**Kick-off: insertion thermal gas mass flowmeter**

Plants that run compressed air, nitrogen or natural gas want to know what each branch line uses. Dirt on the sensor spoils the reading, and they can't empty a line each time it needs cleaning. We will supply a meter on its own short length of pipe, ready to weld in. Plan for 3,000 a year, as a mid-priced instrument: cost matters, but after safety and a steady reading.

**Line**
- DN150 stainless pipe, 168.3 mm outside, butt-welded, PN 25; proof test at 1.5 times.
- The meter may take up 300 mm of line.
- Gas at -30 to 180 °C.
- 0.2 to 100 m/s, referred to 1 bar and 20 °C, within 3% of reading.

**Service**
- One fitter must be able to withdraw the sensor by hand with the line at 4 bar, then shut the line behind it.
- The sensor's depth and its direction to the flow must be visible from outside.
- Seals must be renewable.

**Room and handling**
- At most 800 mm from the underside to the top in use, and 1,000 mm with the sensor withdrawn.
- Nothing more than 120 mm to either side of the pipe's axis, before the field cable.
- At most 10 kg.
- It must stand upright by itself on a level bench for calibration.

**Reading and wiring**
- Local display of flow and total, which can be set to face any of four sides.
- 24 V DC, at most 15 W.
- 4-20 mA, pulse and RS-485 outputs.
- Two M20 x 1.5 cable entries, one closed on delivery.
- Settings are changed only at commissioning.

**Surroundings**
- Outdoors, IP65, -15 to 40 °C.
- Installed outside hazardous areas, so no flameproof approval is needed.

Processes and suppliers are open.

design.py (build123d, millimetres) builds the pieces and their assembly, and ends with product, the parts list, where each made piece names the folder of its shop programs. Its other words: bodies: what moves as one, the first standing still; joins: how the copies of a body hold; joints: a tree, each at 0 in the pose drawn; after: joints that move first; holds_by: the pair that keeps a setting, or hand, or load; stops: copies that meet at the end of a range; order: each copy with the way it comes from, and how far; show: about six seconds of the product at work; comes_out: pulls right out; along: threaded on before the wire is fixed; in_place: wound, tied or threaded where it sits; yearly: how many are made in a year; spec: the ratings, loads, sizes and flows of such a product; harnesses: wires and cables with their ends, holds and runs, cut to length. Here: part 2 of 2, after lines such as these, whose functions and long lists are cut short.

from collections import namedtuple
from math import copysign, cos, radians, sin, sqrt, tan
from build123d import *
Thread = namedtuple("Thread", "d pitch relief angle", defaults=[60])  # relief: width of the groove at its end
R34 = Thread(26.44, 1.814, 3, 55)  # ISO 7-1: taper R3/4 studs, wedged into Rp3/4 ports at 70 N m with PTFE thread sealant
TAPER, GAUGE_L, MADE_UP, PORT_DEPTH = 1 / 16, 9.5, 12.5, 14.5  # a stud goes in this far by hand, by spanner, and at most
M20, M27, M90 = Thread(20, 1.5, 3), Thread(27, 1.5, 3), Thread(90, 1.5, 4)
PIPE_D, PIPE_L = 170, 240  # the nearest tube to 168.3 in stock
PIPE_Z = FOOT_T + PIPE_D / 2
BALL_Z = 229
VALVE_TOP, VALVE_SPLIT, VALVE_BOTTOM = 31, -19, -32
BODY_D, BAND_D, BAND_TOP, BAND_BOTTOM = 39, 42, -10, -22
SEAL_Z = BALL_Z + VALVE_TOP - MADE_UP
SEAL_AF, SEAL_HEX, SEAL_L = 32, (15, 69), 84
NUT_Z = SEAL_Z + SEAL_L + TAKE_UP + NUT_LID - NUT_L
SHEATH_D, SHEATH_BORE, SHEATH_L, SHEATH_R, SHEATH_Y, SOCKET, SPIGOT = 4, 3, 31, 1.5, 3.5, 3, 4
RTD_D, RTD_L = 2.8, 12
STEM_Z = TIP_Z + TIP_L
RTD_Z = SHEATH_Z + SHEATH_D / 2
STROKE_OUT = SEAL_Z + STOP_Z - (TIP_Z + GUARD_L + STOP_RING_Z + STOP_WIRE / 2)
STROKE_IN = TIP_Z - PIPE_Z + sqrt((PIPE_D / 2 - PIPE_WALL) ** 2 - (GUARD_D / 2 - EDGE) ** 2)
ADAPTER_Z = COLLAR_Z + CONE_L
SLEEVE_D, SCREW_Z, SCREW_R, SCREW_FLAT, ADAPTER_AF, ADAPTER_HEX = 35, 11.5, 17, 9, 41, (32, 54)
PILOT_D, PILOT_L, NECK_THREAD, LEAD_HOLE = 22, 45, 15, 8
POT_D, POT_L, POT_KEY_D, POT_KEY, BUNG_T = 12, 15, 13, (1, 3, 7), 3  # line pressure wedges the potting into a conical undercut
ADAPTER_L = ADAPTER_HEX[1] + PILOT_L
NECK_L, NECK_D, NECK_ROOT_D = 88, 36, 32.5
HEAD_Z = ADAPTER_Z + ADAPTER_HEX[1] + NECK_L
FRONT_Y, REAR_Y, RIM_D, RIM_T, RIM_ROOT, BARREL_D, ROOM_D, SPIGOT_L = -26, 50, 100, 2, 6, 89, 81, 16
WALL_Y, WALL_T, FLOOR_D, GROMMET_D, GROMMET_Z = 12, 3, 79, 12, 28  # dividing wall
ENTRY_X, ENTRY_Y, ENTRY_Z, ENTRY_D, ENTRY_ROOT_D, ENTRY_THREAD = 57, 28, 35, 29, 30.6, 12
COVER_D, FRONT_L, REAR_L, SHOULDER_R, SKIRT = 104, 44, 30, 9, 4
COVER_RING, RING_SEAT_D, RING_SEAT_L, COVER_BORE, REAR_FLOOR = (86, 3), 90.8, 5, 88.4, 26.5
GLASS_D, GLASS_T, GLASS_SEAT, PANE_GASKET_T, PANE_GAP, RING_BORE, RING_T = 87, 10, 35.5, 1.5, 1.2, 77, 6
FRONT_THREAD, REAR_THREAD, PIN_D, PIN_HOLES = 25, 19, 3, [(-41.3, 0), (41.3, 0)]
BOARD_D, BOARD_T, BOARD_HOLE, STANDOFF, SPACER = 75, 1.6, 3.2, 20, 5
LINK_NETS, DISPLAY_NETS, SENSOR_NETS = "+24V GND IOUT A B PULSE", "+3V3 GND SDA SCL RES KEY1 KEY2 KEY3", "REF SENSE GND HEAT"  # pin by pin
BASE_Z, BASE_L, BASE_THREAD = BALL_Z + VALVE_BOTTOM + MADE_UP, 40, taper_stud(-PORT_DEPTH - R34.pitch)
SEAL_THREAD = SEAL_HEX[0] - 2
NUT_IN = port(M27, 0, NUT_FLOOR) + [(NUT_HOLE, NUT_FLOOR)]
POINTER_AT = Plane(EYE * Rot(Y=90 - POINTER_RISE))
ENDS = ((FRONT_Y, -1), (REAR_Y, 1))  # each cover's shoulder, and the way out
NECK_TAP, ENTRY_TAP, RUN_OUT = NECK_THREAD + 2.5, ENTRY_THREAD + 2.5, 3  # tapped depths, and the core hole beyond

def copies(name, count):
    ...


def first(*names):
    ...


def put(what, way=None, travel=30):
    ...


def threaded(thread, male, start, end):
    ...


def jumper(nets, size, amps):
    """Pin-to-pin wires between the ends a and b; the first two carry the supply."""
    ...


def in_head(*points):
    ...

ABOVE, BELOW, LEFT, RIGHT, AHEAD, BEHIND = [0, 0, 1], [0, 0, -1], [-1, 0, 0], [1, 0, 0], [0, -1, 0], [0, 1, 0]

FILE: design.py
MADE = {
    ("stainless steel 304", "stainless steel"): ["Foot", "Pipe", "Weld base", "Pointer clamp", "Pointer", "Neck adapter"],
    ("stainless steel 304", "black paint"): ["Nameplate"],
    ("stainless steel 1.4462", "stainless steel"): ["Seal body"],  # duplex, as the collet spreads its mouth
    ("stainless steel 316", "stainless steel"): ["Compression nut"],
    ("phosphor bronze", "bronze"): ["Collet"],
    ("stainless steel 316L", "stainless steel"): ["Guard", "Bulkhead", "Sheath", "Stem", "Stem collar"],
    ("cast epoxy", "black plastic"): ["Potting"],
    ("silicone", "white rubber"): ["Bung"],
    ("aluminium A380", "#f4f3f1 paint"): ["Housing"],
    ("aluminium A380", "#08bcd8 paint"): ["Front cover", "Rear cover"],
    ("aluminium 6061-T6", "aluminium"): ["Window ring"],
    ("soda-lime glass", "clear"): ["Window"],  # edge-ground and toughened after cutting
    ("rubber EPDM", "black rubber"): ["Window gasket"],
    ("PC", "#4d86ff plastic"): ["Faceplate"],
    ("FR4", "green plastic"): ["Main board", "Display board", "Terminal board"],  # 24 V only, no relays or HART, and only the pulse output isolated
}
PIECES = {name: {"folder": name.lower().replace(" ", "_"), "material": material, "finish": finish} for (material, finish), names in MADE.items() for name in names}
THREADS = {
    "Weld base": [(R34, True, 0, -PORT_DEPTH)],
    "Seal body": [(R34, True, 0, SEAL_THREAD), (M27, True, SEAL_L, SEAL_HEX[1] + M27.relief)],
    "Compression nut": [(M27, False, 0, NUT_IN[1][1])],
    "Neck adapter": [(M27, True, ADAPTER_HEX[1] + NECK_THREAD, ADAPTER_HEX[1] + M27.relief)],
    "Housing": [(M27, False, M27.relief - NECK_L, NECK_TAP - NECK_L), *((M90, True, [0, y + way * SPIGOT_L, 0], [0, y + way * M90.relief, 0]) for y, way in ENDS)],
    "Front cover": [(M90, False, RING_SEAT_L, FRONT_THREAD)],
    "Rear cover": [(M90, False, RING_SEAT_L, REAR_THREAD)],
    "Window ring": [(M90, True, 0, RING_T)],
}
for name, threads in THREADS.items():
    PIECES[name]["threads"] = [threaded(*t) for t in threads]
M3, ENTRY_STUD = Thread(3, 0.5, 0), [threaded(M20, True, -M20.relief, -ENTRY_THREAD)]
STAINLESS, NITRILE = {"material": "stainless steel 304", "finish": "stainless steel"}, {"material": "rubber NBR"}  # all O-rings, and the threads of covers and nut, go in with silicone grease
VALVE = "two-piece ball valve Rp3/4, female, lever with silicone grip, full bore, CF8M, carbon-filled PTFE seats and packing, 63 bar, 25 bar at 200 C"
PIECES |= {
    "Valve body": {"bought": VALVE, "material": "stainless steel 316", "finish": "stainless steel", "grams": 290,
                   "threads": [threaded(R34, False, end, end - copysign(PORT_DEPTH, end)) for end in (VALVE_TOP, VALVE_BOTTOM)]},
    "Lever": {"bought": VALVE, "material": "stainless steel 316", "finish": "stainless steel", "grams": 130},
    "Grip": {"bought": VALVE, "material": "silicone", "finish": "#0a45e0 rubber", "grams": 7},
    "Clamp screw": {"bought": "ISO4762 M4x25", **STAINLESS},
    "Lock screw": {"bought": "ISO4762 M4x10", **STAINLESS},  # the M4 screws that clamp, the board screws and the standoffs go in with thread lock
    "Collar screw": {"bought": "ISO7045 M4x10", **STAINLESS},
    "Earth screw": {"bought": "ISO7045 M4x10", **STAINLESS},
    "Earth washer": {"bought": "ISO7089 M4", **STAINLESS},
    "Spring washer": {"bought": "spring lock washer M4, DIN 127 B, 4.1 x 7.6 x 0.9", "grams": 0.2, **STAINLESS},
    "Stop ring": {"bought": "round wire snap ring DIN 7993 A18, on a shaft 18, wire 1.6", "material": "stainless spring steel 301", "finish": "stainless steel",
                  "grams": 0.83, "flexible": True},
    "Thermal pad": {"bought": "thermal gap pad 6 x 19 x 1.5, 3 W/mK, insulating, self-adhesive", "material": "silicone", "finish": "grey rubber", "grams": 0.5},
    "Board screw": {"bought": "ISO7045 M3x8", **STAINLESS},
    "Faceplate screw": {"bought": "ISO7045 M3x12", **STAINLESS},
    "Stem O-ring": {"bought": "ORING 18x2.5", "material": "rubber FKM"},  # low-temperature type GLT, good from -40 to 200 C
    "Collar O-ring": {"bought": "ORING 20x2.5", **NITRILE},
    "Neck O-ring": {"bought": "ORING 19x2", **NITRILE},
    "Entry O-ring": {"bought": "ORING 17.5x2", **NITRILE},
    "Cover O-ring": {"bought": "ORING 86x3", **NITRILE},
    "Cable gland": {"bought": "flameproof cable gland M20 x 1.5 with blind seal, IP66", "material": "brass", "finish": "chrome", "grams": 130, "threads": ENTRY_STUD},
    "Blanking plug": {"bought": "hexagon stopping plug M20 x 1.5, IP66", "material": "brass", "finish": "nickel-plated", "grams": 55, "threads": ENTRY_STUD},
    "Drive rivet": {"bought": "grooved pin 2 x 5, round head, stainless steel, ISO 8746", "grams": 0.2, **STAINLESS},
    "Grommet": {"bought": "rubber grommet for a 12 mm hole, 12 x 3, 3 mm panel", "material": "rubber", "finish": "black rubber", "grams": 1.3, "flexible": True},
    "Standoff": {"bought": "male-female hexagon standoff M3 x 20 + 6, 5.5 across flats, brass", "material": "brass", "finish": "brass", "grams": 4.5,
                 "threads": [threaded(M3, True, -0.75, -6), threaded(M3, False, STANDOFF, STANDOFF - 6)]},
    "Spacer": {"bought": "round spacer M3 x 5, bore 3.2, outside 6, nylon", "material": "PA6", "finish": "white plastic", "grams": 0.1},
    "LCD": {"bought": "graphic LCD 128 x 64 dots, 48 x 32, I2C, on pins, LED backlight, 3.3 V 0.1 W", "material": "glass", "finish": "#9aa58c plastic", "grams": 12},
    "Heated RTD": {"bought": "Pt20 ceramic resistance element 2.8 x 12 with leads, 4 W", "material": "ceramic Al2O3", "finish": "white ceramic", "grams": 0.3},
    "Reference RTD": {"bought": "Pt1000 ceramic resistance element 2.8 x 12 with leads", "material": "ceramic Al2O3", "finish": "white ceramic", "grams": 0.3},
}
EASED, NUT_OFF, COVER_OFF, RATED_BAR = 360, 7 * 360, 8 * 360, 25  # the probe is moved by hand only under 5 bar

product = {
    "name": "Insertion thermal gas mass flowmeter",
    "yearly": 3000,
    "pieces": PIECES,
    "bodies": {
        "pipe": ["Pipe-1"],
        "ball": first("Lever", "Grip"),
        "nut": ["Compression nut-1"],
        "probe": [*first("Stem", "Guard", "Bulkhead", "Stop ring", "Heated RTD", "Reference RTD", "Pointer clamp", "Pointer", "Clamp screw", "Stem collar", "Collar O-ring",
                         "Neck adapter", "Bung", "Potting", "Neck O-ring", "Housing", "Lock screw", "Cable gland", "Blanking plug", "Earth washer", "Spring washer", "Earth screw",
                         "Nameplate", "Grommet", "Terminal board", "Main board", "Display board", "LCD", "Faceplate"),
                  *(c for name in ("Sheath", "Entry O-ring", "Drive rivet", "Thermal pad", "Cover O-ring") for c in copies(name, 2)),
                  *(c for name in ("Collar screw", "Board screw", "Standoff", "Spacer", "Faceplate screw") for c in copies(name, 4))],
        "front cover": first("Front cover", "Window", "Window ring") + copies("Window gasket", 2),
        "rear cover": ["Rear cover-1"],
    },
    "joins": [
        ["Foot-1", "Pipe-1", "weld"], ["Weld base-1", "Pipe-1", "weld"],  # TIG
        *([c, "Bulkhead-1", "weld"] for c in (*copies("Sheath", 2), "Guard-1", "Stem-1")), ["Stem collar-1", "Stem-1", "weld"],  # laser, which spares the leads; polished flush
        ["Heated RTD-1", "Sheath-1", "glue"], ["Reference RTD-1", "Sheath-2", "glue"],  # alumina ceramic cement, good for over 1000 C
        ["Potting-1", "Neck adapter-1", "glue"], ["Pointer clamp-1", "Stem-1", "clamp"], ["Stop ring-1", "Bulkhead-1", "snap"],
        *([c, "Housing-1", "glue"] for c in copies("Thermal pad", 2)),
        ["LCD-1", "Display board-1", "solder"], *([c, "Housing-1", "press"] for c in copies("Drive rivet", 2)),  # by pins and by grooves that aren't drawn
    ],
    "joints": [
        {"name": "nut", "type": "screw", "on": "pipe", "moves": "nut", "at": [0, 0, NUT_Z], "axis": ABOVE, "pitch": M27.pitch, "range": [0, NUT_OFF], "comes_out": True},
        {"name": "probe", "type": "turn-slide", "on": "pipe", "moves": "probe", "at": [0, 0, SEAL_Z + SEAL_L], "axis": ABOVE, "range": [-STROKE_IN, STROKE_OUT],
         "after": {"nut": EASED}, "holds_by": ["Collet-1", "Stem-1"]},  # the collet lifts and opens as the nut is eased
        {"name": "valve", "type": "hinge", "on": "pipe", "moves": "ball", "at": [BODY_D / 2, 0, BALL_Z], "axis": LEFT, "range": [0, 90],
         "after": {"nut": EASED, "probe.slide": STROKE_OUT}, "holds_by": ["Valve body-1", "Lever-1"]},  # by the friction of its own seats and packing
        *({"name": name, "type": "screw", "on": "probe", "moves": name, "at": [0, y, HEAD_Z], "axis": [0, way, 0], "pitch": M90.pitch, "range": [0, COVER_OFF], "comes_out": True}
          for name, (y, way) in zip(("front cover", "rear cover"), ENDS)),
    ],
    "stops": [
        {"joint": "probe.slide", "at": STROKE_OUT, "between": ["Stop ring-1", "Seal body-1"]},
        {"joint": "probe.slide", "at": -STROKE_IN, "between": ["Guard-1", "Pipe-1"]},
        *({"joint": "valve", "at": angle, "between": ["Lever-1", "Valve body-1"]} for angle in (0, 90)),
    ],
    "order": [
        put("Foot-1"), put("Pipe-1", ABOVE), put("Weld base-1", ABOVE),
        put(first("Valve body", "Lever", "Grip"), ABOVE),
        {"group": "seal", "steps": [put("Seal body-1"), *(put(c, ABOVE) for c in copies("Stem O-ring", 2))]},
        {"group": "probe", "steps": [
            put("Bulkhead-1"), put("Sheath-1", BELOW), put("Sheath-2", BELOW), put("Guard-1", BELOW, 45), put(first("Heated RTD", "Reference RTD"), ABOVE, 70),
            put("Stem-1", ABOVE), put("Stem collar-1", ABOVE),
            put("Pointer clamp-1", BELOW, 450), put("Pointer-1", list(POINTER_AT.z_dir)), put("Clamp screw-1", AHEAD),  # set in line with the guard's window
            *(put(c, BELOW, 280) for c in ("Compression nut-1", "Collet-1", "@seal")), put("Stop ring-1", BELOW, 55)]},
        put("@probe", ABOVE, 270),
        put("Collar O-ring-1", ABOVE), put("Neck adapter-1", ABOVE, 40), *(put(c, way) for c, way in zip(copies("Collar screw", 4), (RIGHT, BEHIND, LEFT, AHEAD))),
        put("Bung-1", ABOVE), {"put": ["Potting-1"], "in_place": "poured"}, put("Neck O-ring-1", ABOVE, 45),
        {"group": "housing", "steps": [
            put("Housing-1"), put("Nameplate-1", RIGHT), put(copies("Drive rivet", 2), RIGHT), *(put(c, LEFT) for c in first("Earth washer", "Spring washer", "Earth screw")),
            put("Grommet-1", BEHIND, 60), put(copies("Thermal pad", 2), AHEAD, 40), put("Cover O-ring-1", AHEAD), put("Cover O-ring-2", BEHIND)]},
        put("@housing", ABOVE, 50), put("Lock screw-1", AHEAD),
        put("Terminal board-1", BEHIND), put(copies("Board screw", 4), BEHIND, 40), put("Main board-1", AHEAD), put(copies("Standoff", 4), AHEAD, 40),
        {"group": "display", "steps": [put("Display board-1"), put("LCD-1", AHEAD)]},
        put("@display", AHEAD), put(copies("Spacer", 4), AHEAD), put("Faceplate-1", AHEAD), put(copies("Faceplate screw", 4), AHEAD),
        put("Entry O-ring-1", LEFT), put("Cable gland-1", LEFT), put("Entry O-ring-2", RIGHT), put("Blanking plug-1", RIGHT),
        {"group": "front cover", "steps": [put("Front cover-1"), *(put(c, BEHIND, 45) for c in ("Window gasket-1", "Window-1", "Window gasket-2", "Window ring-1"))]},
        put("@front cover", AHEAD), put("Rear cover-1", BEHIND),
    ],
    "harnesses": [  # the installer brings the field cable through the gland to the terminal board
        {"name": "Sensor", "after": "Reference RTD-1",  # nickel-plated PTFE wire for 260 C, spot-welded to the elements' short platinum leads
         "ends": {**{end: {"on": on, "by": "weld", "at": [0, y, RTD_Z + RTD_L], "out": ABOVE, "row": RIGHT, "pitch": 0.8}
                     for end, on, y in (("hot", "Heated RTD-1", -SHEATH_Y), ("cold", "Reference RTD-1", SHEATH_Y))},
                  "board": {"board": "Main board-1", "ref": "J2", "by": "screw", "after": "Main board-1"}},
         "holds": {"fork": {"at": [0, 0, STEM_Z + 15], "along": ABOVE}, "pot": {"by": "Potting-1", "at": [0, 0, ADAPTER_Z + ADAPTER_L - POT_L / 2], "along": ABOVE, "after": "Potting-1"}},
         "runs": [["hot", 50, "fork"], ["cold", 50, "fork"], {"via": ["fork", 515, "pot"], "cover": "twisted"},  # the slack lets the adapter lift off the collar
                  ["pot", 90, *in_head((0, 2, -18), (0, -9, -18), (0, -12, -33), (0, -18, -35)), "board"]],
         "wires": [["HEAT", "hot.1", "board.4", "AWG28 PTFE red", 0.5], ["HEAT>SENSE", "hot.1", "board.2", "AWG28 PTFE yellow", 0.01],
                   ["GND", "hot.2", "board.3", "AWG28 PTFE black", 0.5], ["REF", "cold.1", "board.1", "AWG28 PTFE white", 0.01],
                   ["GND", "cold.2", "hot.2", "AWG28 PTFE blue", 0.01]]},  # the bridge closes at the heater, so that its leads drop out of the balance
        {"name": "Link", "after": "Lock screw-1",
         "ends": {"a": {"board": "Terminal board-1", "ref": "J3"}, "b": {"board": "Main board-1", "ref": "J1", "after": "Main board-1", "fitted_in_place": True}},
         "runs": [["a", 125, *in_head((0, 22, GROMMET_Z), (0, 6, GROMMET_Z), (-8, -22, 34)), "b"]], "wires": jumper(LINK_NETS, "AWG26", 0.45)},
        {"name": "Display", "after": "Main board-1",
         "ends": {"a": {"board": "Main board-1", "ref": "J3"}, "b": {"board": "Display board-1", "ref": "J1"}},
         "runs": [["a", 65, *in_head((-5, -32, 8)), "b"]], "wires": jumper(DISPLAY_NETS, "AWG28", 0.05)},
    ],
    "spec": {
        "size": [PIPE_L, PIPE_D, HEAD_Z + COVER_D / 2], "grams": 8500, "volts": 24, "watts": 10, "ip": 65, "bar": RATED_BAR, "range_c": [-40, 200],
        "hot": {"Heated RTD-1": 232, "Reference RTD-1": 200}, "use": "outdoor", "celsius": [-20, 45], "ambient": 45,
        "mates": [["Weld base-1", "R3/4"], ["Valve body-1", "Rp3/4"], ["Seal body-1", "R3/4"], ["Housing-1", "M20x1.5"]],
        "wetted": [*first("Pipe", "Weld base", "Valve body", "Lever", "Seal body", "Stem", "Bulkhead", "Stop ring", "Guard"), *copies("Stem O-ring", 2), *copies("Sheath", 2)],
        "meets": ["air", "N2", "natural gas"],
        "flows": [{"of": "air", "bar": RATED_BAR, "in": [2 - PIPE_L / 2, 0, PIPE_Z], "out": [PIPE_L / 2 - 2, 0, PIPE_Z], "bore": 60},
                  {"of": "air", "bar": RATED_BAR, "in": [0, 0, BASE_Z - PORT_DEPTH], "out": [0, 0, SEAL_Z + 3],
                   **{state: {"probe.slide": STROKE_OUT, "valve": angle} for state, angle in (("open", 0), ("shut", 90))}}],
        "loads": [{"in": name, "bar": RATED_BAR} for name in first("Pipe", "Valve body", "Seal body")] + [{"joint": "valve", "newtons": 100}],
    },
    "show": [
        {"light": True, "seconds": 0.8}, {"move": {"nut": EASED}, "seconds": 0.6}, {"move": {"probe.slide": STROKE_OUT}, "seconds": 1.3},
        {"move": {"valve": 90}, "seconds": 0.8}, {"move": {"valve": 0}, "seconds": 0.8},
        {"move": {"probe.slide": 0}, "seconds": 1.3}, {"move": {"nut": 0}, "seconds": 0.6},
    ],
}
